# Duplex fibre patch cord, 1 m

## Who needs it and why
Network technicians link transceivers, media converters and patch panels in equipment rooms. They need a ready-made duplex multimode fibre patch cord with SC plugs at both ends, one fibre for each direction of traffic.

## Goals
- Serves port pairs side by side at 12.7 mm pitch, and separate ports up to 100 mm apart.
- The two fibres can be told apart at either end without tracing them.
- Each plug goes in and out by hand, without tools, with its neighbours in place. A pull on the cord must not release it.
- The end faces stay clean until first use.

## Targets
- Length: at least 1.0 m from tip to tip
- Loss: at most 0.5 dB per connection
- Hand force to insert or release a plug: at most 25 N
- Steady pull on each plug's cord: 40 N, with none of it on the glass
- Life: 500 matings
- Packing: coiled, in a flat bag 250 mm square
- Volume: 200,000 cords a year

## Must fit
Installed 62.5/125 µm multimode links and SC adapters to IEC 61754-4:
- Plug section 8.89 to 8.99 mm by 7.29 to 7.39 mm
- Key 1.7 mm wide, 0.9 mm high
- Ferrule 2.499 ±0.001 mm across
- Bore of 4.8 to 4.9 mm round the ferrule, for the adapter's sleeve holder
- Two sprung catches drop behind ridges 6.75 mm across. The ridges' rear faces lie 7.3 mm behind the free ferrule tip, and 7.0 mm when mated
- Contact force, mated: 7.8 to 11.8 N

## Environment
- Indoors, 5 to 40 °C, normal room humidity, some dust, no water
- Plug housings rated UL 94 V-0

The designer's answer:

## What the port already decides

The adapter fixes the outside of the plug, the ferrule and the latch. A mated ferrule is pushed back 7.3 − 7.0 = 0.3 mm, so it must float on a spring.

Two loads size the rest:
- **Cord pull.** The brief asks for 40 N. I size for 50 N and add 9.3 N of mated spring force, so the latch path carries 59 N.
- **Hand.** Up to 25 N on the grip, either way.

## Single plugs on a cord that splits

| Choice | Taken | Weighed against it | Why it loses |
|---|---|---|---|
| Plugs | Four single plugs | A rigid pair at 12.7 mm | Cannot reach ports 100 mm apart |
| Cord | Zipcord, two 3.0 mm legs | One round two-fibre cable | Needs a fan-out piece to give each plug its own jacket and yarn |
| Cord anchor | Yarn crimp, then a separate jacket crimp | Yarn and jacket together on the 3.3 mm knurl | The jacket's 2.1 mm bore would stretch by 57% |
| Frame to rear body | Snap arms | Press fit | Keeps the plastic stretched for life, so it creeps |
| Housing plastic | Unfilled PA6 V0 | Glass-filled PBT | Breaks at about 2% strain; the grip's snap needs about 3% |

The legs are free for about 140 mm between boot and band. Ports 100 mm apart shift each leg 50 mm sideways. An S-bend at the cord's 30 mm minimum radius uses 84 mm for that. A heat-shrink band at each split stops the web from tearing further.

## Letting the ferrule float

The ferrule is pressed into a brass flange, which the spring holds against a step in the frame. The flange can move back 0.8 mm before it meets the rear body, against the 0.3 mm that mating uses.

The spring has 0.5 mm wire, a 2.7 mm mean diameter and six active coils. Its rate is 70,000 × 0.5⁴ / (8 × 2.7³ × 6) = 4.6 N/mm. From 7.7 mm free it is fitted at 6.0 mm, which gives 7.9 N at rest, 9.3 N mated and 11.6 N at the stop. Eight coils in all are solid at 4.0 mm, and the shortest working length is 5.2 mm.

Two keys in the frame stop the flange turning. A PTFE tube behind it leads the fibre in and keeps epoxy off the spring.

## Keeping the pull off the glass

The cord's aramid yarn is crimped onto the knurl of a brass rear body. The pull then runs through its collar and the frame into the adapter's catches. The buffered fibre lies loose in the jacket and gives way when the ferrule moves back.

The crimp sleeve has a barbed tail that goes under the jacket, and a ring clamps the jacket in front of the barb. The tail's 0.35 mm wall keeps that squeeze off the fibre.

Two frame arms hook 0.4 mm behind the collar. They bear on 2 × 0.4 × 4.1 = 3.3 mm², so 59 N gives 18 MPa. To close, each arm opens 0.4 mm over a length of 9.8 mm. With the outer fibre about 1 mm from the neutral axis, that is 3 × 0.4 × 1 / 9.8² = 1.2% strain. The fitted grip then encloses the arms so closely that they cannot open far enough to let go: each has about 0.15 mm. At worst that leaves 0.25 mm of hook, and 59 / (2 × 0.25 × 4.1) = 29 MPa.

## A grip that slides to unlatch

The frame carries the ridges, and the grip slides 2.0 mm on it. Pushed, the grip's windows bear on two lugs of the frame. Pulled, its ramps lift the catches 0.3 mm above the ridges, and then its front bars draw the frame out. A pull on the cord acts on the frame and does not draw the grip back along it, so the latch stays shut.

The grip snaps over the lugs with 0.3 mm of overlap a side. That leaves 2 × 0.3 × 1.8 = 1.1 mm² to push on, or 23 MPa at 25 N.

Unfilled PBT would hold its size better, but our moulding shop has no such V-0 grade. PA6 swells 0.5 to 0.8% in room air. I therefore mould the grip at 8.90 by 7.31 mm, and it grows to at most 8.97 by 7.37 mm.

## Boots, colours and caps

One fibre has red boots at both ends, the other black. Each boot has ten pairs of slots, crossed in turn, so it bends both ways, and its lip snaps into a groove in the rear body. A cap covers each tip without touching the glass.

## Pieces, materials and processes

| Piece | Per cord | Material | Process | What it asks of the shape |
|---|---|---|---|---|
| Grip | 4 | PA6 V0 | Injection moulding | 0.5° draft, but 0.25° on top, bottom and ends; windows and ramps open to the two halves; one rear core |
| Frame | 4 | PA6 V0 | Injection moulding | A core from each end; bores widen outwards, the nose's at only 0.25°; 0.3 mm nose wall needs an unfilled grade |
| Boot | 2 red, 2 black | TPE | Injection moulding | Slots drawn by the halves; lip ramped both ways |
| Dust cap | 4 | PP | Injection moulding | Parting on the head's rim |
| Flange | 4 | Brass C360, nickel | Turned, notches milled | Round-bottomed notches |
| Rear body | 4 | Brass C360, nickel | Turned and knurled, flats milled | Bores stepped for drills |
| Crimp sleeve | 4 | Aluminium 6061-T4 | Turned, crimped in assembly | Ductile thin barrel |
| Jacket ring | 4 | Brass C260, nickel | Cut from tube, crimped in assembly | One section |
| Lead-in tube | 4 | PTFE | Cut from extruded tube | One section |
| Spring | 4 | Stainless 304 | Coiled | Closed ends |

At 800,000 of each plug piece a year, moulds and bar automatics are well used. I buy the zirconia ferrules, the cord with its fibre and yarn, the heat-shrink bands and the twist ties.

## Order of assembly

1. Cut the cord, slide on the bands, split both ends and shrink the bands.
2. Strip the ends. Thread on boots, rings and sleeves, then rear bodies and springs.
3. Press the ferrule into the flange and the lead-in tube onto its spigot, fill with epoxy, insert the fibre and cure.
4. Crimp the sleeve on the yarn and the ring on the jacket. Snap on the frame and push the boot home.
5. Cleave and polish the tips.
6. Snap on the grips, measure the loss and inspect the tips.
7. Cap, coil and tie.

## Check against the brief

| Target | Verdict |
|---|---|
| 12.7 mm pitch | Met: 3.7 mm between swollen grips; finger access to be tested |
| Ports 100 mm apart | Met: 84 mm of bend in a 140 mm tail |
| Fibres told apart | Met: boot colours |
| By hand; a cord pull does not release | Latch met by the layout; access between neighbours to be tested |
| Clean end faces | Capped; to be tested in transit |
| Length 1.0 m | Met: 0.71 m coil + 2 × 0.14 m tails + 2 × 0.057 m plugs = 1.1 m |
| Loss 0.5 dB | To be tested on every cord |
| Hand force 25 N | To be tested |
| Pull 40 N | Frame not shown yet: creep of the hooks at 29 MPa and bending of the ridges on the thin nose wall are to be worked out for 40 °C, and the hooks deepened or a stronger grade taken if they fall short. Crimps, and the fibre's slack against the cord's stretch, to be tested |
| 500 matings | To be tested |
| 250 mm bag | Met: about 220 mm square |
| SC section | Fits at nominal mould sizes, but not shown with moulding tolerance. Width: at most 8.97 mm in room air and 8.98 mm at 40 °C, 0.01 mm inside the limit. Height: 7.35 to 7.37 mm at the mid-plane, and at least (7.31 − 0.04) × 1.005 = 7.31 mm at the outer edges. The usual 0.5° of draft would leave 7.27 to 7.30 mm there, up to 0.02 mm short, so the grip's top and bottom have 0.25°, which asks for a better polished mould |
| Key, ferrule, bore and ridges | Key met at 1.7 by 0.9 mm; ferrule met at 2.499 mm if the order states ±0.001 mm. Bore fits at nominal size: its mouth is at most (4.80 + 0.05) × 1.008 = 4.89 mm in room air. With 0.5° of draft it would reach about 4.93 mm, 0.03 mm over, so this bore has 0.25° too; its core will pull out harder. Ridges moulded at 6.75 mm would swell to 6.80 mm, so they are moulded at 6.71 mm and end at 6.74 to 6.76 mm; fit in the adapter to be tested. The fine drafts leave only 0.01 mm to spare in the bore and 0.02 mm at the grip's edges, and heat or cold takes up to 0.01 mm of that, so gauge both, and the grip's width, on mouldings that have taken up room moisture, and correct the mould before release |
| Contact force | 9.3 N at nominal sizes, within 7.8 to 11.8 N. The 1.5 N above the lower limit must cover wire and length tolerances and the frame's swelling; add these up, then put the load at 5.7 mm on the spring's drawing |
| V-0 housings | V-0 grade in grip and frame; UL 94 rates by thickness, so the 0.3 mm nose wall is to be tested |

Weak spots:
- **Damp or hot air.** Above about 1% growth the grip leaves the standard's width band. Lasting damp, or a swollen grip above about 45 °C, would do that.
- **Grip snap.** Its one-time strain of about 3% is an estimate, to be tested on moulded parts.
- **Boot.** Its slots close only at a bend radius of about 10 to 14 mm. They stop a kink but do not guard the cord's 30 mm limit. This stays open: the slots must narrow from 1.0 mm to about 0.45 mm at the thick end and 0.35 mm at the tip.
- **Grip return.** The grip has no return spring; the next insertion slides it forward.

design.py (build123d, millimetres) builds the pieces and their assembly, and ends with product, the parts list, where each made piece names the folder of its shop programs. Its other words: bodies: what moves as one, the first standing still; joins: how the copies of a body hold; joints: a tree, each at 0 in the pose drawn; holds_by: the pair that keeps a setting, or hand, or load; flexible: thin and springy; stops: copies that meet at the end of a range; springs: their two ends; cables: drawn only; order: each copy with the way it comes from, and how far; show: about six seconds of the product at work; set: formed after fitting; comes_out: pulls right out; in_place: wound, tied or threaded where it sits; yearly: how many are made in a year; spec: the ratings, loads, sizes and flows of such a product; tools: tool points with their payload.

FILE: design.py
"""Duplex multimode fibre patch cord, SC to SC, 1 m, coiled and tied."""
from math import cos, radians, sin, sqrt, tan

from build123d import *


# Each plug piece has its front face on z = 0, +z toward the cord, the key toward +y and the windows toward x.
DRAFT = 0.5
SLOPE = tan(radians(DRAFT))
FINE_DRAFT = 0.25  # on the grip's outside and in the nose bore, whose sizes the adapter fixes
PLAY = 0.2
STROKE, TRAVEL = 2.0, 0.8  # release stroke of the grip, float of the ferrule

# Ferrule (IEC 61754-4) and fibre
FERRULE_D, FERRULE_L, TIP_D, TIP_CONE, DOME_R, FERRULE_BORE = 2.499, 10.5, 1.9, 0.5, 20, 0.127
GLASS_D, BUFFER_D, FIBRE_L = 0.125, 0.9, 35

# Flange and lead-in tube; the seat is bored 0.01 tight on the ferrule
HEAD_D, HEAD_L, SEAT_D, SEAT_L = 3.9, 3.3, FERRULE_D - 0.01, 2.6
GUIDE_D, GUIDE_L, SPIGOT_D, SPIGOT_L, FLANGE_BORE, FUNNEL_D = 2.0, 2.7, 1.7, 2.0, 1.0, 1.5
FLANGE_L = HEAD_L + GUIDE_L + SPIGOT_L
NOTCHES, NOTCH_W, NOTCH_L, NOTCH_AT = 4, 1.0, 2.0, 2.05
TUBE_D, TUBE_BORE, TUBE_L = 1.9, 1.6, 12
EDGE = 0.15  # chamfer of turned edges

# Spring: 7.9 N at rest, 9.3 N mated, 11.6 N at the stop
WIRE, SPRING_D, COILS, SPRING_FREE, SPRING_L = 0.5, 3.2, 6, 7.7, 6.0

# Rear body: a barbed collar for the frame, a groove for the boot and a bead that stops the sleeve
BODY_D, BODY_BORE, LEAD_D, POCKET_D, POCKET_L = 4.05, 2.2, 2.6, 3.4, SPRING_L - TRAVEL
COLLAR_D, COLLAR_AT, COLLAR_CONE, COLLAR_L, COLLAR_FLATS = 5.6, 4.4, 1.4, 2.2, 4.1
NECK_D, NECK_L, RIM_L, GROOVE_L, BEAD_D, BEAD_L, KNURL_D, KNURL_L = 4.7, 2.0, 0.6, 1.0, 4.2, 0.4, 3.3, 4.0
RIM_AT = COLLAR_AT + COLLAR_L + NECK_L
KNURL_AT = RIM_AT + RIM_L + GROOVE_L + BEAD_L
BODY_L = KNURL_AT + KNURL_L

YARN_T, YARN_FROM = 0.1, 0.2
SLEEVE_D, SLEEVE_BORE, BARREL_L, SHOULDER_L = 4.2, KNURL_D + 2 * YARN_T, 4.7, 0.7
TAIL_D, TAIL_BORE, TAIL_L, BARB_D, BARB_TIP, BARB_L = 2.2, 1.5, 4.3, 2.5, 1.9, 1.0
BORE_L, POINT = 4.3, tan(radians(31))  # the barrel's bore ends in a drill's point
SLEEVE_L = BARREL_L + SHOULDER_L + TAIL_L
RING_D, RING_BORE, RING_L = 3.6, 2.92, 2.6

# Inner frame; nose and its bore are nominal SC sizes (IEC 61754-4), and the latch ridges swell to theirs, 6.75
FRAME_W, FRAME_H, FRAME_L, CORNERS = 5.5, 5.5, 18.6, (0.6, 1.0)  # the larger corners lie on the key's side
NOSE_BORE, NOSE_L, NOSE_FACE, STEP_L, STEP_BORE = 4.8, 5.5, 5.8, 0.6, 2.8
RIDGE_SPAN, RIDGE_W, RIDGE_L = 6.71, 3.5, 0.8
LUG_SPAN, LUG_W, LUG_L, LUG_LAND = 7.2, 1.8, 2.4, 0.6
FRAME_BORE, SLIT_W, SLIT_AT, HOOK, HOOKS_W, HOOKS_AT, HOOKS_RAMP = 4.1, 2.0, 7.0, 0.4, 7.1, 12.6, 2.4  # snap arms

# Grip; its section is to IEC 61754-4, key and ramps are nominal SC sizes
GRIP_W, GRIP_H, GRIP_L, GRIP_EDGE, GRIP_NOSE = 8.9, 7.31, 24, 0.3, 0.6
KEY_W, KEY_H, KEY_AT, KEY_L = 1.7, 0.9, 5.4, 4.6
RECESS_W, RECESS_L, WINDOW_W, BAR_L, LUG_END, LEDGE_R, TAPER_L = 5.4, 7.4, 4.0, 2.4, 9.4, 0.5, 0.8
RAMP_START, RAMP_CREST, RAMP_END, LEAD_ANGLE, LIFT_ANGLE = 3.3, 3.7, 5.4, 21, 30
WAIST_AT, WAIST_L, WAIST_DEPTH, RIBS, RIB_PITCH, RIB_R = 13.2, 8.0, 0.2, 6, 1.1, 0.18
CATCH, CATCH_LAND, CATCH_RAMP = 0.3, 0.3, 1.4  # the catch behind each window
RELIEF_D, RELIEF_L = 6.1, STROKE + 1  # room to slide back over the boot
PAD_AT, PAD_L, PAD_W, PAD_DEPTH = 22.4, 1.5, 4.0, 0.15

# Boot and dust cap
BOOT_D, BOOT_TIP, BOOT_L, BOOT_PLAIN = 5.8, 4.2, 35.5, 11.5
BOOT_NOSE, BOOT_SEAT, BOOT_BORE, BOOT_EXIT, LIP_D = 5.35, 4.1, 3.1, 2.85, 3.5
SLOTS, SLOT_AT, SLOT_PITCH, SLOT_W, SLOT_WEB = 10, 12, 2.4, 1.0, 2.0
CAP_D, CAP_HEAD, CAP_PARTING, CAP_STEM, CAP_L = 6.0, 2.0, 1.4, 4.2, 8.5
CAP_BORE, CAP_END, CRUSH_D, CRUSH_R, CRUSH_L = 2.6, 2.0, 2.3, 0.25, 1.3

# How far each front face lies behind the ferrule's tip
CAP_Z, FRAME_Z = -2.5, 1.8
GRIP_Z = FRAME_Z + NOSE_L - RIDGE_L - STROKE - BAR_L
FLANGE_Z = FERRULE_L - SEAT_L
SPRING_Z = FLANGE_Z + HEAD_L
TUBE_Z = SPRING_Z + GUIDE_L
BODY_Z = SPRING_Z + TRAVEL
COLLAR_Z = BODY_Z + COLLAR_AT
BOOT_Z = BODY_Z + RIM_AT + RIM_L
SLEEVE_Z = BODY_Z + KNURL_AT
JACKET_Z = SLEEVE_Z + BARREL_L + SHOULDER_L
RING_Z = JACKET_Z + 0.4
OPEN_Z = FIBRE_L + 1  # fibre and yarn run on unbroken inside the cord, and are drawn this far
EXIT_Z = BOOT_Z + BOOT_L
BOOT_LEAD = GRIP_Z + GRIP_L - BOOT_Z  # the boot is slimmer inside the grip

# Zipcord, bands and tie
ORANGE = "#fa5f28 plastic"
LEG_D, JACKET_T, LEG_PITCH, BAND_L, BAND_T, BAND_BOW = 3.0, 0.45, 3.1, 18.5, 0.15, 0.45
TIE_W, TIE_T, TIE_WIRE, TWIST_D, TIE_ANGLE, TIE_R = 2.8, 0.4, 0.7, 2.4, 267, 95.5
TIE_ENDS = [(7, 118, 1), (15.5, -93, -1)]  # length, heading, above or below
BUNDLE = LEG_PITCH + LEG_D  # two turns side by side, inside the tie
COIL_Z = TIE_T + BUNDLE / 2
COIL = [(245.5, 99.2), (256.3, 98.1), (267, 97), (285, 96.1), (300, 95.7), (330, 97.5), (360, 99.8), (390, 99.4), (420, 97.1), (450, 95.8), (480, 97.2),
        (510, 101), (540, 103), (570, 99.5), (600, 95.9), (627, 94), (652.5, 92.4), (664, 92.2)]  # angle, radius
# Plugs: ferrule's tip, heading, pitch, roll. Odd plugs are on the lower, red fibre; the left pair leans on the coil.
PLUGS = {1: ((-94.8, 83.1, 5.1), -5, 4, 110), 2: ((-84, 81, 8.1), -12, 4, 112),
         3: ((90.8, 105.3, 4.7), 12, 0, -94), 4: ((79.5, 104.3, 5.1), 17.7, 0, -78)}
BOOT_ROLL = {1: 20, 2: -20, 3: 90, 4: 75}
PULLED = {1: 0, 2: 0.8, 3: 0, 4: 0}
# Split legs between the plugs and the bands: angle, radius, height
TAILS = {1: [(188, 99, 9), (215, 99, 8.7), (230, 100.4, 5.3)], 2: [(188, 98.3, 12.2), (215, 99, 12), (230, 100.4, 8.5)],
         3: [(325, 93.7, 4.3), (345, 97.5, 8), (365, 105, 7.8)], 4: [(325, 93, 7.5), (345, 95.8, 10.8), (365, 101.5, 8.8)]}

BASE = (Align.CENTER, Align.CENTER, Align.MIN)


def turned(outline):
    """A round solid from its (radius, z) outline."""
    with BuildPart() as part:
        with BuildSketch(Plane.XZ):
            Polygon(*outline, align=None)
        revolve(axis=Axis.Z)
    return part.part


def tube(outside, bore, length):
    with BuildPart() as part:
        Cylinder(outside / 2, length, align=BASE)
        Hole(bore / 2)
    return part.part


def keyed_section(play=0.0):
    """The frame's section, whose unequal corners fit the grip one way up."""
    with BuildSketch() as section:
        Rectangle(FRAME_W + play, FRAME_H + play)
        for corners, size in zip(section.vertices().group_by(Axis.Y), CORNERS):
            chamfer(corners, size)
    return section.sketch


def grip_room(beyond=0.0):
    """The grip's hollow: it guides the frame at nose and hooks, and lets the lugs run free as far as two short ramped catches"""
    wall, crest, land = LUG_SPAN / 2 + PLAY, LUG_SPAN / 2 - CATCH, LUG_END + CATCH_LAND
    with BuildPart() as room:
        extrude(keyed_section(PLAY), RECESS_L, taper=-DRAFT)
        with BuildSketch(Plane.XY.offset(RECESS_L)):
            RectangleRounded(LUG_SPAN, FRAME_H + PLAY + 2 * SLOPE * RECESS_L, 0.6)
        extrude(amount=GRIP_L - RECESS_L + beyond, taper=-DRAFT)
        with BuildSketch(Plane.XY.offset(GRIP_L - RELIEF_L)):
            Circle(RELIEF_D / 2)
        extrude(amount=RELIEF_L + beyond, taper=-DRAFT)
        with BuildSketch(Plane.XZ):
            Polygon((crest, RECESS_L), (wall, RECESS_L), (wall, land + CATCH_RAMP * (wall - crest) / CATCH), (crest, land), align=None)
            mirror(about=Plane.YZ)
        extrude(amount=LUG_W / 2, both=True, mode=Mode.SUBTRACT)
    return room.part


def make_grip():
    side, flank = GRIP_W / 2, FRAME_W / 2
    with BuildPart() as grip:
        with BuildSketch(Plane.YZ):
            Rectangle(GRIP_H, GRIP_L, align=(Align.CENTER, Align.MIN))
        extrude(amount=side, both=True, taper=FINE_DRAFT)
        flanks = grip.faces().filter_by(Axis.X).edges()
        chamfer(flanks.filter_by(Axis.Z), GRIP_EDGE)
        with BuildSketch(Plane.XZ.offset(-GRIP_H / 2 + 0.1)):  # key
            with Locations((0, KEY_AT + KEY_L / 2)):
                SlotOverall(KEY_L, KEY_W, rotation=90)
        extrude(amount=-KEY_H - 0.1)
        with BuildSketch(Plane.XZ):  # nose bevels, and the waist with its finger ribs
            Polygon((side - GRIP_NOSE, 0), (side, 0), (side, 2 * GRIP_NOSE), align=None)
            floor, end = side - WAIST_DEPTH, WAIST_AT + WAIST_L
            Polygon((side, WAIST_AT), (side, end), (floor, end - 0.7), (floor, WAIST_AT + 0.7), align=None)
            with Locations((floor, WAIST_AT + WAIST_L / 2)), GridLocations(0, RIB_PITCH, 1, RIBS):
                Circle(RIB_R, mode=Mode.SUBTRACT)
            mirror(about=Plane.YZ)
        extrude(amount=GRIP_H, both=True, mode=Mode.SUBTRACT)
        with BuildSketch(Plane.XZ):  # ramps that spread the adapter's catches on the way in, and lift them to release
            Polygon((side, 0), (side, RECESS_L), (flank, RECESS_L), (flank, RAMP_END),
                    (RAMP_CREST, RAMP_END - (RAMP_CREST - flank) / tan(radians(LIFT_ANGLE))),
                    (RAMP_CREST, (RAMP_CREST - RAMP_START) / tan(radians(LEAD_ANGLE))), (RAMP_START, 0), align=None)
            mirror(about=Plane.YZ)
        extrude(amount=RECESS_W / 2, both=True, mode=Mode.SUBTRACT)
        with BuildSketch(Plane.YZ) as window:  # windows for the ridges and the lugs
            wide, narrow = WINDOW_W / 2, LUG_W / 2 + LEDGE_R
            Polygon((0, BAR_L), (wide, BAR_L), (wide, RECESS_L), (narrow, RECESS_L + TAPER_L), (narrow, LUG_END), (0, LUG_END), align=None)
            mirror(about=Plane.YZ)
            fillet(window.vertices().group_by(Axis.Y)[-1], LEDGE_R)
        extrude(amount=side, both=True, mode=Mode.SUBTRACT)
        with Locations((0, 0, RAMP_END)):  # the catches drop in behind the ramps
            Box(GRIP_W, RECESS_W, RECESS_L - RAMP_END, align=BASE, mode=Mode.SUBTRACT)
        with Locations((side, 0, PAD_AT), (-side, 0, PAD_AT)):  # shallow panels behind the ribs
            Box(2 * PAD_DEPTH, PAD_W, PAD_L, mode=Mode.SUBTRACT)
        add(grip_room(), mode=Mode.SUBTRACT)
    return grip.part


def nose_room(beyond=0.0):
    """The bore that takes the adapter's sleeve holder, and the hole that the ferrule floats in."""
    step = NOSE_L + STEP_L
    return turned([(0, -beyond), (NOSE_BORE / 2 + tan(radians(FINE_DRAFT)) * (NOSE_L + beyond), -beyond), (NOSE_BORE / 2, NOSE_L),
                   (STEP_BORE / 2, NOSE_L), (STEP_BORE / 2, step), (0, step)])


def spring_room(beyond=0.0):
    """The frame's rear bore, with two keys for the flange and the slit between its snap arms"""
    step, end, hooks = NOSE_L + STEP_L, FRAME_L + beyond, COLLAR_Z + COLLAR_L - FRAME_Z
    mouth = SLIT_W / 2 + SLOPE * (end - SLIT_AT)
    with BuildPart() as room:
        with Locations((0, 0, step)):
            Cone(FRAME_BORE / 2, FRAME_BORE / 2 + SLOPE * (end - step), end - step, align=BASE)
            with PolarLocations(NOTCH_AT, 2):
                Cylinder((NOTCH_W - PLAY) / 2, NOTCH_L - PLAY, align=BASE, mode=Mode.SUBTRACT)
        with BuildSketch(Plane.XZ) as slit:
            Polygon((-SLIT_W / 2, SLIT_AT), (SLIT_W / 2, SLIT_AT), (mouth, end), (-mouth, end), align=None)
            fillet(slit.vertices().group_by(Axis.Y)[0], 0.45 * SLIT_W)
        extrude(amount=FRAME_H / 2, both=True)
        with BuildSketch(Plane.XY.offset(hooks)):  # the hooks follow the collar's outline, so that each arm opens by HOOK only
            Rectangle(COLLAR_D, COLLAR_FLATS + PLAY)
            for x in (-HOOK, HOOK):
                with Locations((x, 0)):
                    Circle(COLLAR_D / 2, mode=Mode.INTERSECT)
        extrude(amount=end - hooks, taper=-DRAFT)
    return room.part


def make_frame():
    flank, lug_end = FRAME_W / 2, GRIP_Z + LUG_END - FRAME_Z
    with BuildPart() as frame:
        with BuildSketch(Plane.XZ):  # the arms' ends are thickened round the collar, and guide the grip
            Polygon((0, HOOKS_AT), (flank - CORNERS[1], HOOKS_AT), (HOOKS_W / 2, HOOKS_AT + HOOKS_RAMP), (HOOKS_W / 2, FRAME_L), (0, FRAME_L), align=None)
            mirror(about=Plane.YZ)
        extrude(amount=FRAME_H / 2, both=True)
        chamfer(frame.edges().filter_by(Axis.Z), 0.4)
        extrude(keyed_section(), FRAME_L)
        add(turned([(NOSE_FACE / 2, 0), (NOSE_FACE / 2 + 1, 0), (NOSE_FACE / 2 + 1, 1.5)]), mode=Mode.SUBTRACT)  # bevelled corners lead into the grip
        with Locations((0, 0, NOSE_L - RIDGE_L)):  # latch ridges
            Box(RIDGE_SPAN, RIDGE_W, RIDGE_L, align=BASE)
        with BuildSketch(Plane.XZ):  # lugs that the grip snaps over and pushes on
            Polygon((0, lug_end - LUG_L), (flank, lug_end - LUG_L), (LUG_SPAN / 2, lug_end - LUG_LAND), (LUG_SPAN / 2, lug_end), (0, lug_end), align=None)
            mirror(about=Plane.YZ)
        extrude(amount=LUG_W / 2, both=True)
        with Locations((0, 0, COLLAR_Z - FRAME_Z)):  # windows for the collar, whose flats bear on their sides
            Box(HOOKS_W, COLLAR_FLATS + PLAY, COLLAR_L, align=BASE, mode=Mode.SUBTRACT)
        add([nose_room(), spring_room()], mode=Mode.SUBTRACT)
    return frame.part


def boot_room(beyond=0.0):
    """The boot's bore: a lip, ramped both ways, snaps into the rear body's groove; only the last rib hugs the cord"""
    lip, seat, ring, bore = LIP_D / 2, BOOT_SEAT / 2, RING_D / 2 + PLAY, BOOT_BORE / 2
    barrel, tail = (SLEEVE_Z - BOOT_Z + length for length in (BARREL_L, SLEEVE_L))
    rib = SLOT_AT + (SLOTS - 1) * SLOT_PITCH + SLOT_W / 2
    return turned([(0, -beyond), (lip + PLAY, -beyond), (lip + PLAY, 0), (lip, PLAY), (lip, GROOVE_L - (seat - lip)), (seat, GROOVE_L), (seat, barrel),
                   (ring, tail - BARB_L), (bore + 0.1, tail), (bore, rib),
                   (BOOT_EXIT / 2, rib + 0.3), (BOOT_EXIT / 2, BOOT_L), (0, BOOT_L)])


def make_boot():
    with BuildPart() as boot:
        add(turned([(0, 0), (BOOT_NOSE / 2, 0), (BOOT_NOSE / 2, BOOT_LEAD - 0.8), (BOOT_D / 2, BOOT_LEAD),
                    (BOOT_D / 2, BOOT_PLAIN), (BOOT_TIP / 2, BOOT_L), (0, BOOT_L)]))
        fillet(boot.edges().filter_by(GeomType.CIRCLE).sort_by(Axis.Z)[-1], 0.25)
        for k in range(SLOTS):  # pairs of slots, crossed in turn
            with Locations((0, 0, SLOT_AT + k * SLOT_PITCH)), PolarLocations(SLOT_WEB / 2, 2, 90 * (k % 2)):
                Box(BOOT_D, BOOT_D, SLOT_W, align=(Align.MIN, Align.CENTER, Align.CENTER), mode=Mode.SUBTRACT)
        add(boot_room(), mode=Mode.SUBTRACT)
    return boot.part


def make_cap():
    """It seats on the ferrule's chamfer clear of the glass; three crush ribs grip, and are drawn uncrushed"""
    head, stem, bore, tip = CAP_D / 2, CAP_STEM / 2, CAP_BORE / 2, -CAP_Z
    with BuildPart() as cap:
        add(turned([(0, 0), (head - 0.03, 0), (head, CAP_PARTING), (head - 0.02, CAP_HEAD - 0.2), (stem, CAP_HEAD + 0.1), (stem - SLOPE * CAP_L, CAP_L),
                    (bore + 0.2, CAP_L), (bore, CAP_L - 0.5), (bore, tip + TIP_CONE * (CAP_BORE - TIP_D) / (FERRULE_D - TIP_D)), (TIP_D / 2, tip),
                    (TIP_D / 2, CAP_END), (0, CAP_END)]))
        fillet(cap.edges().filter_by(GeomType.CIRCLE).sort_by(Axis.Z)[0], 0.3)
        with Locations((0, 0, tip)), PolarLocations(CRUSH_D / 2 + CRUSH_R, 3):
            Cylinder(CRUSH_R, TIP_CONE + CRUSH_L, align=BASE)
            with Locations((0, 0, TIP_CONE + CRUSH_L)):
                Cone(CRUSH_R, CRUSH_R / 5, 2 * CRUSH_R, align=BASE)
    return cap.part


def make_ferrule():
    side, bore, flat = FERRULE_D / 2, FERRULE_BORE / 2, TIP_D / 2
    sag = DOME_R - sqrt(DOME_R**2 - flat**2)
    with BuildPart() as ferrule:
        with BuildSketch(Plane.XZ):
            with BuildLine():
                RadiusArc((bore, 0), (flat, sag), -DOME_R)
                Polyline((flat, sag), (side, TIP_CONE), (side, FERRULE_L - EDGE), (side - EDGE, FERRULE_L),
                         (FLANGE_BORE / 2, FERRULE_L), (bore, FERRULE_L - 0.8), (bore, 0))
            make_face()
        revolve(axis=Axis.Z)
    return ferrule.part


def make_flange():
    head, guide, spigot, seat, bore = HEAD_D / 2, GUIDE_D / 2, SPIGOT_D / 2, SEAT_D / 2, FLANGE_BORE / 2
    with BuildPart() as flange:
        add(turned([(seat + 0.1, 0), (head - EDGE, 0), (head, EDGE), (head, HEAD_L), (guide, HEAD_L), (guide, HEAD_L + GUIDE_L),
                    (spigot, HEAD_L + GUIDE_L), (spigot, FLANGE_L - 0.3), (TUBE_BORE / 2, FLANGE_L), (FUNNEL_D / 2, FLANGE_L),
                    (bore, FLANGE_L - (FUNNEL_D / 2 - bore)), (bore, SEAT_L), (seat, SEAT_L), (seat, 0.2)]))
        with PolarLocations(NOTCH_AT, NOTCHES):
            Cylinder(NOTCH_W / 2, NOTCH_L, align=BASE, mode=Mode.SUBTRACT)
    return flange.part


def make_tube():
    return tube(TUBE_D, TUBE_BORE, TUBE_L)


def make_spring():
    return tube(SPRING_D, SPRING_D - 2 * WIRE, SPRING_L)


def make_rear_body():
    body, collar, neck, bead, knurl, bore = BODY_D / 2, COLLAR_D / 2, NECK_D / 2, BEAD_D / 2, KNURL_D / 2, BODY_BORE / 2
    catch, groove = COLLAR_AT + COLLAR_L, RIM_AT + RIM_L
    with BuildPart() as rear:
        add(turned([(POCKET_D / 2, 0), (body - EDGE, 0), (body, EDGE), (body, COLLAR_AT), (collar, COLLAR_AT + COLLAR_CONE),
                    (collar, catch), (neck, catch), (neck, RIM_AT), (collar, RIM_AT), (collar, groove),
                    (knurl, groove), (knurl, groove + GROOVE_L), (bead, groove + GROOVE_L), (bead, KNURL_AT), (knurl, KNURL_AT),
                    (knurl, BODY_L - 2 * EDGE), (knurl - 2 * EDGE, BODY_L), (bore, BODY_L),
                    (bore, POCKET_L + (LEAD_D / 2 - bore) * POINT), (LEAD_D / 2, POCKET_L), (POCKET_D / 2, POCKET_L)]))
        with PolarLocations(COLLAR_FLATS / 2, 2, 90):  # flats key the collar in the frame
            Box(1, COLLAR_D, groove, align=(Align.MIN, Align.CENTER, Align.MIN), mode=Mode.SUBTRACT)
    return rear.part

def make_sleeve(outside=SLEEVE_D, bore=SLEEVE_BORE):
    """The barrel pinches the yarn on the knurl; the barbed tail goes under the jacket."""
    barrel, tail, barb, cone = outside / 2, TAIL_D / 2, SLEEVE_L - BARB_L, BORE_L + (bore - TAIL_BORE) / 2 * POINT
    return turned([(bore / 2, 0), (barrel, 0), (barrel, BARREL_L), (tail, BARREL_L + SHOULDER_L), (tail, barb), (BARB_D / 2, barb),
                   (BARB_TIP / 2, SLEEVE_L), (TAIL_BORE / 2, SLEEVE_L), (TAIL_BORE / 2, cone), (bore / 2, BORE_L)])


def make_ring():
    return tube(RING_D, RING_BORE, RING_L)


def make_fibre():
    """The stripped end of the buffered fibre; it gives way inside the jacket when the ferrule is pushed back."""
    with BuildPart() as fibre:
        Cylinder(GLASS_D / 2, FERRULE_L, align=BASE)
        with Locations((0, 0, FERRULE_L)):
            Cylinder(BUFFER_D / 2, FIBRE_L - FERRULE_L, align=BASE)
    return fibre.part

def make_yarn():
    """The cord's aramid yarn, spread over the knurl."""
    bore, tail, end = SLEEVE_BORE / 2, TAIL_BORE / 2, OPEN_Z - SLEEVE_Z
    cone = BORE_L + (bore - tail) * POINT
    return turned([(KNURL_D / 2, YARN_FROM), (bore, YARN_FROM), (bore, BORE_L), (tail, cone), (tail, end),
                   (tail - 2 * YARN_T, end), (tail - 2 * YARN_T, cone - 0.15), (KNURL_D / 2, KNURL_L)])


def polar(angle, radius, z):
    return Vector(radius * cos(radians(angle)), radius * sin(radians(angle)), z)


def plug(n, z=0.0, roll=None):
    """The place on plug n's axis, z behind its ferrule's tip."""
    tip, heading, pitch, own_roll = PLUGS[n]
    return Pos(tip) * Rot(0, 0, heading) * Rot(90 - pitch, 0, own_roll if roll is None else roll) * Pos(0, 0, z)


def rearward(n):
    return plug(n, 1).position - plug(n).position


def make_jacket():
    """The end of a leg's jacket inside the boot; it swells over the sleeve's tail and barb, and is drawn unsqueezed by the ring"""
    bore, barb, hollow, end = LEG_D / 2 - JACKET_T, TAIL_L - BARB_L, OPEN_Z - JACKET_Z, EXIT_Z - JACKET_Z
    inside = [(TAIL_D / 2, 0), (TAIL_D / 2, barb - 0.3), (BARB_D / 2, barb), (bore, TAIL_L)]
    outside = [(sqrt(r**2 - bore**2 + (LEG_D / 2)**2), z) for r, z in inside]
    return turned([*outside, (LEG_D / 2, end), (0, end), (0, hollow), (bore, hollow), *inside[::-1]])


def make_band():
    """Heat-shrink tube where the split ends; it stops the web from tearing further. +x points out of the coil."""
    with BuildPart() as band:
        with BuildLine():
            SagittaArc((0, -BAND_L / 2), (0, BAND_L / 2), -BAND_BOW)
        path = band.pending_edges[0]
        with BuildSketch(Plane(path @ 0, x_dir=(0, 0, 1), z_dir=path % 0)):
            SlotCenterToCenter(LEG_PITCH, LEG_D + 2 * BAND_T)
            SlotCenterToCenter(LEG_PITCH, LEG_D, mode=Mode.SUBTRACT)
        sweep(path=path)
    return band.part


def band_place(first, last):
    """A band's place between two points of the coil."""
    a, b = (polar(*point, COIL_Z) for point in (first, last))
    return Plane((a + b) / 2, x_dir=(b - a).cross(Vector(0, 0, 1)), z_dir=(0, 0, 1)).location


def leg(left, right, rise):
    """One leg of the zipcord, from a left plug round the coil to a right plug."""
    coil = Spline(*(polar(*point, COIL_Z + rise) for point in COIL))
    first = Spline(plug(left, EXIT_Z).position, *(polar(*point) for point in TAILS[left]), coil @ 0, tangents=[rearward(left), coil % 0])
    last = Spline(coil @ 1, *(polar(*point) for point in TAILS[right]), plug(right, EXIT_Z).position, tangents=[coil % 1, -rearward(right)])
    return Wire([first.edge(), coil.edge(), last.edge()])


def make_tie():
    """Wound round both turns of the coil; +x points out of the coil, to the twist and its two ends."""
    knot, top = (BUNDLE + TWIST_D) / 2, BUNDLE / 2 + TIE_T
    with BuildPart() as tie:
        for width, thick in ((TIE_W, TIE_T - 0.1), (TIE_WIRE, TIE_T)):  # the strip, and the bead over its wire
            with BuildSketch(Plane.XZ):
                RectangleRounded(BUNDLE + 2 * thick, BUNDLE + 2 * thick, LEG_D / 2 + thick)
                RectangleRounded(BUNDLE, BUNDLE, LEG_D / 2, mode=Mode.SUBTRACT)
            extrude(amount=width / 2, both=True)
        with BuildSketch(Plane.XY.offset(TIE_T / 2 - top)) as strands:
            with Locations((knot, 0)):
                SlotOverall(TWIST_D - 0.1, TWIST_D / 2)
        add(Solid.extrude_linear_with_rotation(strands.sketch.face(), (knot, 0, 0), (0, 0, 2 * top - TIE_T), 360))
        for length, angle, z in TIE_ENDS:
            with Locations(Pos(knot, 0, z * (top - TIE_T / 2)) * Rot(0, 0, angle)), Locations((length / 2 - 1.2, 0)):
                Box(length, TIE_W - 0.2, TIE_T)
    return tie.part


if __name__ == "__main__":
    grip, frame, boot, cap, ferrule, flange = make_grip(), make_frame(), make_boot(), make_cap(), make_ferrule(), make_flange()
    lead_in, spring, rear_body, sleeve, ring = make_tube(), make_spring(), make_rear_body(), make_sleeve(), make_ring()
    fibre, yarn, jacket, band = make_fibre(), make_yarn(), make_jacket(), make_band()
    assembly = Compound(children=[
        *[band_place(*ends) * band for ends in (COIL[:2], COIL[-2:])],  # Band
        *[plug(n, JACKET_Z) * jacket for n in PLUGS],  # Jacket end
        Pos(polar(TIE_ANGLE, TIE_R, COIL_Z)) * Rot(0, 0, TIE_ANGLE) * make_tie(),  # Tie-1
        *[plug(n) * fibre for n in PLUGS],  # Fibre
        *[plug(n, SLEEVE_Z) * yarn for n in PLUGS],  # Yarn
        *[plug(n, BOOT_Z, BOOT_ROLL[n]) * boot for n in (1, 3)],  # Red boot
        *[plug(n, BOOT_Z, BOOT_ROLL[n]) * boot for n in (2, 4)],  # Black boot
        *[plug(n, RING_Z) * ring for n in PLUGS],  # Jacket ring
        *[plug(n, SLEEVE_Z) * sleeve for n in PLUGS],  # Crimp sleeve
        *[plug(n, BODY_Z) * rear_body for n in PLUGS],  # Rear body
        *[plug(n, SPRING_Z) * spring for n in PLUGS],  # Spring
        *[plug(n, TUBE_Z) * lead_in for n in PLUGS],  # Lead-in tube
        *[plug(n, FLANGE_Z) * flange for n in PLUGS],  # Flange
        *[plug(n) * ferrule for n in PLUGS],  # Ferrule
        *[plug(n, FRAME_Z) * frame for n in PLUGS],  # Frame
        *[plug(n, GRIP_Z + PULLED[n]) * grip for n in PLUGS],  # Grip
        *[plug(n, CAP_Z) * cap for n in PLUGS],  # Dust cap
    ])


def at(n, z):
    return list(plug(n, z).position)


def way(n, sign=1):
    return list(rearward(n) * sign)


def put(n, piece, travel):
    """A step that brings a piece onto plug n from the front."""
    return {"put": [piece], "from": way(n, -1), "travel": travel}


BOOTS = {1: "Red boot-1", 2: "Black boot-1", 3: "Red boot-2", 4: "Black boot-2"}
CORD = "duplex zipcord 2 x 3.0 mm, multimode 62.5/125, 1 m"
HOUSING = "PA6 V0"
product = {
    "name": "Duplex multimode fibre patch cord, SC to SC, 1 m",
    "yearly": 200000,
    "pieces": {
        "Jacket end": {"bought": CORD, "material": "PVC", "finish": ORANGE, "flexible": True, "grams": 0.2},
        "Fibre": {"bought": CORD, "material": "glass", "finish": "white plastic", "grams": 0.02},  # silica in a plastic buffer
        "Yarn": {"bought": CORD, "material": "fabric", "finish": "yellow fabric", "grams": 0.02},  # loose aramid strands
        "Band": {"bought": "heat-shrink tube 6.4 x 18.5, clear", "material": "LDPE", "finish": "clear", "flexible": True, "grams": 0.05},
        "Tie": {"bought": "twist tie 2.8 x 60, plastic-coated wire", "material": "PVC", "finish": "white plastic", "flexible": True, "grams": 0.1},
        # the dome is polished again with the glass, once the epoxy has cured
        "Ferrule": {"bought": "zirconia ferrule 2.499 x 10.5, bore 0.127, domed", "material": "ceramic", "finish": "white ceramic", "grams": 0.3},
        "Grip": {"folder": "grip", "material": HOUSING, "finish": "#b2b184 plastic"},
        "Frame": {"folder": "frame", "material": HOUSING, "finish": "white plastic"},
        "Red boot": {"folder": "boot", "material": "TPE", "finish": "#e0362a plastic"},
        "Black boot": {"folder": "boot", "material": "TPE", "finish": "black plastic"},
        "Dust cap": {"folder": "dust_cap", "material": "PP", "finish": "#e8e8e6 plastic"},
        "Flange": {"folder": "flange", "material": "brass C360", "finish": "nickel"},
        "Rear body": {"folder": "rear_body", "material": "brass C360", "finish": "nickel"},
        "Crimp sleeve": {"folder": "crimp_sleeve", "material": "aluminium 6061-T4", "finish": "aluminium", "set": True},
        "Jacket ring": {"folder": "jacket_ring", "material": "brass C260", "finish": "nickel", "set": True},
        "Lead-in tube": {"folder": "lead_in_tube", "material": "PTFE", "finish": "white plastic"},
        "Spring": {"folder": "spring", "material": "stainless steel 304", "finish": "stainless steel"},
    },
    "bodies": {"cord": ["Frame-1"],
               **{f"grip {n}": [f"Grip-{n}"] for n in PLUGS},
               **{f"ferrule {n}": [f"{name}-{n}" for name in ("Ferrule", "Flange", "Lead-in tube", "Fibre")] for n in PLUGS},
               **{f"cap {n}": [f"Dust cap-{n}"] for n in PLUGS}},
    # the epoxy also bonds the glass in the ferrule; sleeve and ring are crimped once each, on yarn and on jacket
    # the grip slides once it has snapped on; the bands are shrunk on the legs and the tie is twisted round them
    "joins": [join for n in PLUGS for join in (
        [f"Ferrule-{n}", f"Flange-{n}", "press"], [f"Lead-in tube-{n}", f"Flange-{n}", "press"], [f"Fibre-{n}", f"Flange-{n}", "glue"],
        [f"Crimp sleeve-{n}", f"Yarn-{n}", "crimp"], [f"Yarn-{n}", f"Rear body-{n}", "crimp"],
        [f"Jacket ring-{n}", f"Jacket end-{n}", "crimp"], [f"Crimp sleeve-{n}", f"Jacket end-{n}", "crimp"],
        [BOOTS[n], f"Rear body-{n}", "snap"], [f"Frame-{n}", f"Rear body-{n}", "snap"], [f"Grip-{n}", f"Frame-{n}", "snap"])],
    "joints": [joint for n in PLUGS for joint in (
        {"name": f"release {n}", "type": "slide", "on": "cord", "moves": f"grip {n}", "at": at(n, GRIP_Z), "axis": way(n),
         "range": [-PULLED[n], STROKE - PULLED[n]], "holds_by": "hand"},
        {"name": f"float {n}", "type": "slide", "on": "cord", "moves": f"ferrule {n}", "at": at(n, FLANGE_Z), "axis": way(n), "range": [0, TRAVEL]},
        {"name": f"uncap {n}", "type": "slide", "on": f"ferrule {n}", "moves": f"cap {n}", "at": at(n, 0), "axis": way(n, -1), "range": [0, 12],
         "comes_out": True, "holds_by": [f"Dust cap-{n}", f"Ferrule-{n}"]})],
    "stops": [stop for n in PLUGS for stop in (
        {"joint": f"release {n}", "at": -PULLED[n], "between": [f"Grip-{n}", f"Frame-{n}"]},
        {"joint": f"release {n}", "at": STROKE - PULLED[n], "between": [f"Grip-{n}", f"Frame-{n}"]},
        {"joint": f"float {n}", "at": 0, "between": [f"Flange-{n}", f"Frame-{n}"]},
        {"joint": f"float {n}", "at": TRAVEL, "between": [f"Flange-{n}", f"Rear body-{n}"]},
        {"joint": f"uncap {n}", "at": 0, "between": [f"Dust cap-{n}", f"Ferrule-{n}"]})],
    "springs": [{"copy": f"Spring-{n}", "from": ["cord", at(n, SPRING_Z + SPRING_L)], "to": [f"ferrule {n}", at(n, SPRING_Z)]} for n in PLUGS],
    # the two legs are one zipcord, joined by a web from band to band, and run on as the jacket ends
    "cables": [{"d": LEG_D, "finish": ORANGE, "through": [["cord", list(path @ (k / 60)), list(path % (k / 60))] for k in range(61)]}
               for path in (leg(1, 3, -LEG_PITCH / 2), leg(2, 4, LEG_PITCH / 2))],
    "order": [{"put": [f"{name}-{n}" for name in ("Jacket end", "Yarn", "Fibre") for n in PLUGS]},
              {"put": ["Band-1", "Band-2"], "in_place": "threaded"},
              *[step for n in PLUGS for step in (
                  put(n, f"Jacket ring-{n}", 35), put(n, f"Crimp sleeve-{n}", 35), put(n, f"Rear body-{n}", 30), put(n, f"Spring-{n}", 20),
                  {"group": f"ferrule {n}", "steps": [{"put": [f"Flange-{n}"]}, put(n, f"Ferrule-{n}", 5), {"put": [f"Lead-in tube-{n}"], "from": way(n), "travel": 5}]},
                  put(n, f"@ferrule {n}", 25), put(n, f"Frame-{n}", 22))],
              *[{"put": [BOOTS[n]], "from": way(n), "travel": BOOT_L + 2} for n in PLUGS],  # threaded on before the rings, pushed home after crimping
              *[put(n, f"Grip-{n}", 32) for n in PLUGS],
              *[put(n, f"Dust cap-{n}", 10) for n in PLUGS],
              {"put": ["Tie-1"], "in_place": "tied"}],
    "show": [{"move": {f"uncap {n}": 12 for n in PLUGS}, "seconds": 1.5},
             {"move": {**{f"float {n}": TRAVEL for n in PLUGS}, **{f"release {n}": -PULLED[n] for n in PLUGS}}, "seconds": 1},
             {"move": {f"release {n}": STROKE - PULLED[n] for n in PLUGS}, "seconds": 1},
             {"move": {f"float {n}": 0 for n in PLUGS}, "seconds": 0.5},
             {"move": {f"release {n}": 0 for n in PLUGS}, "seconds": 0.7},
             {"move": {f"uncap {n}": 0 for n in PLUGS}, "seconds": 1.3}],
    "spec": {"mates": [["Grip-1", "SC plug, IEC 61754-4"]],
             "swap": {"pull": way(1), "grip": "Grip-1", "release": "release 1", "tools": False},
             # the adapter's catches take the pull on the cord at the frame's ridges, and the hand pulls the grip
             "loads": [{"on": "Frame-1", "newtons": 50, "way": way(1, -1), "at": at(1, FRAME_Z + NOSE_L)}, {"joint": "release 1", "newtons": 20}],
             "grams": 27},  # 13 g of plugs and 14 g of cord
}
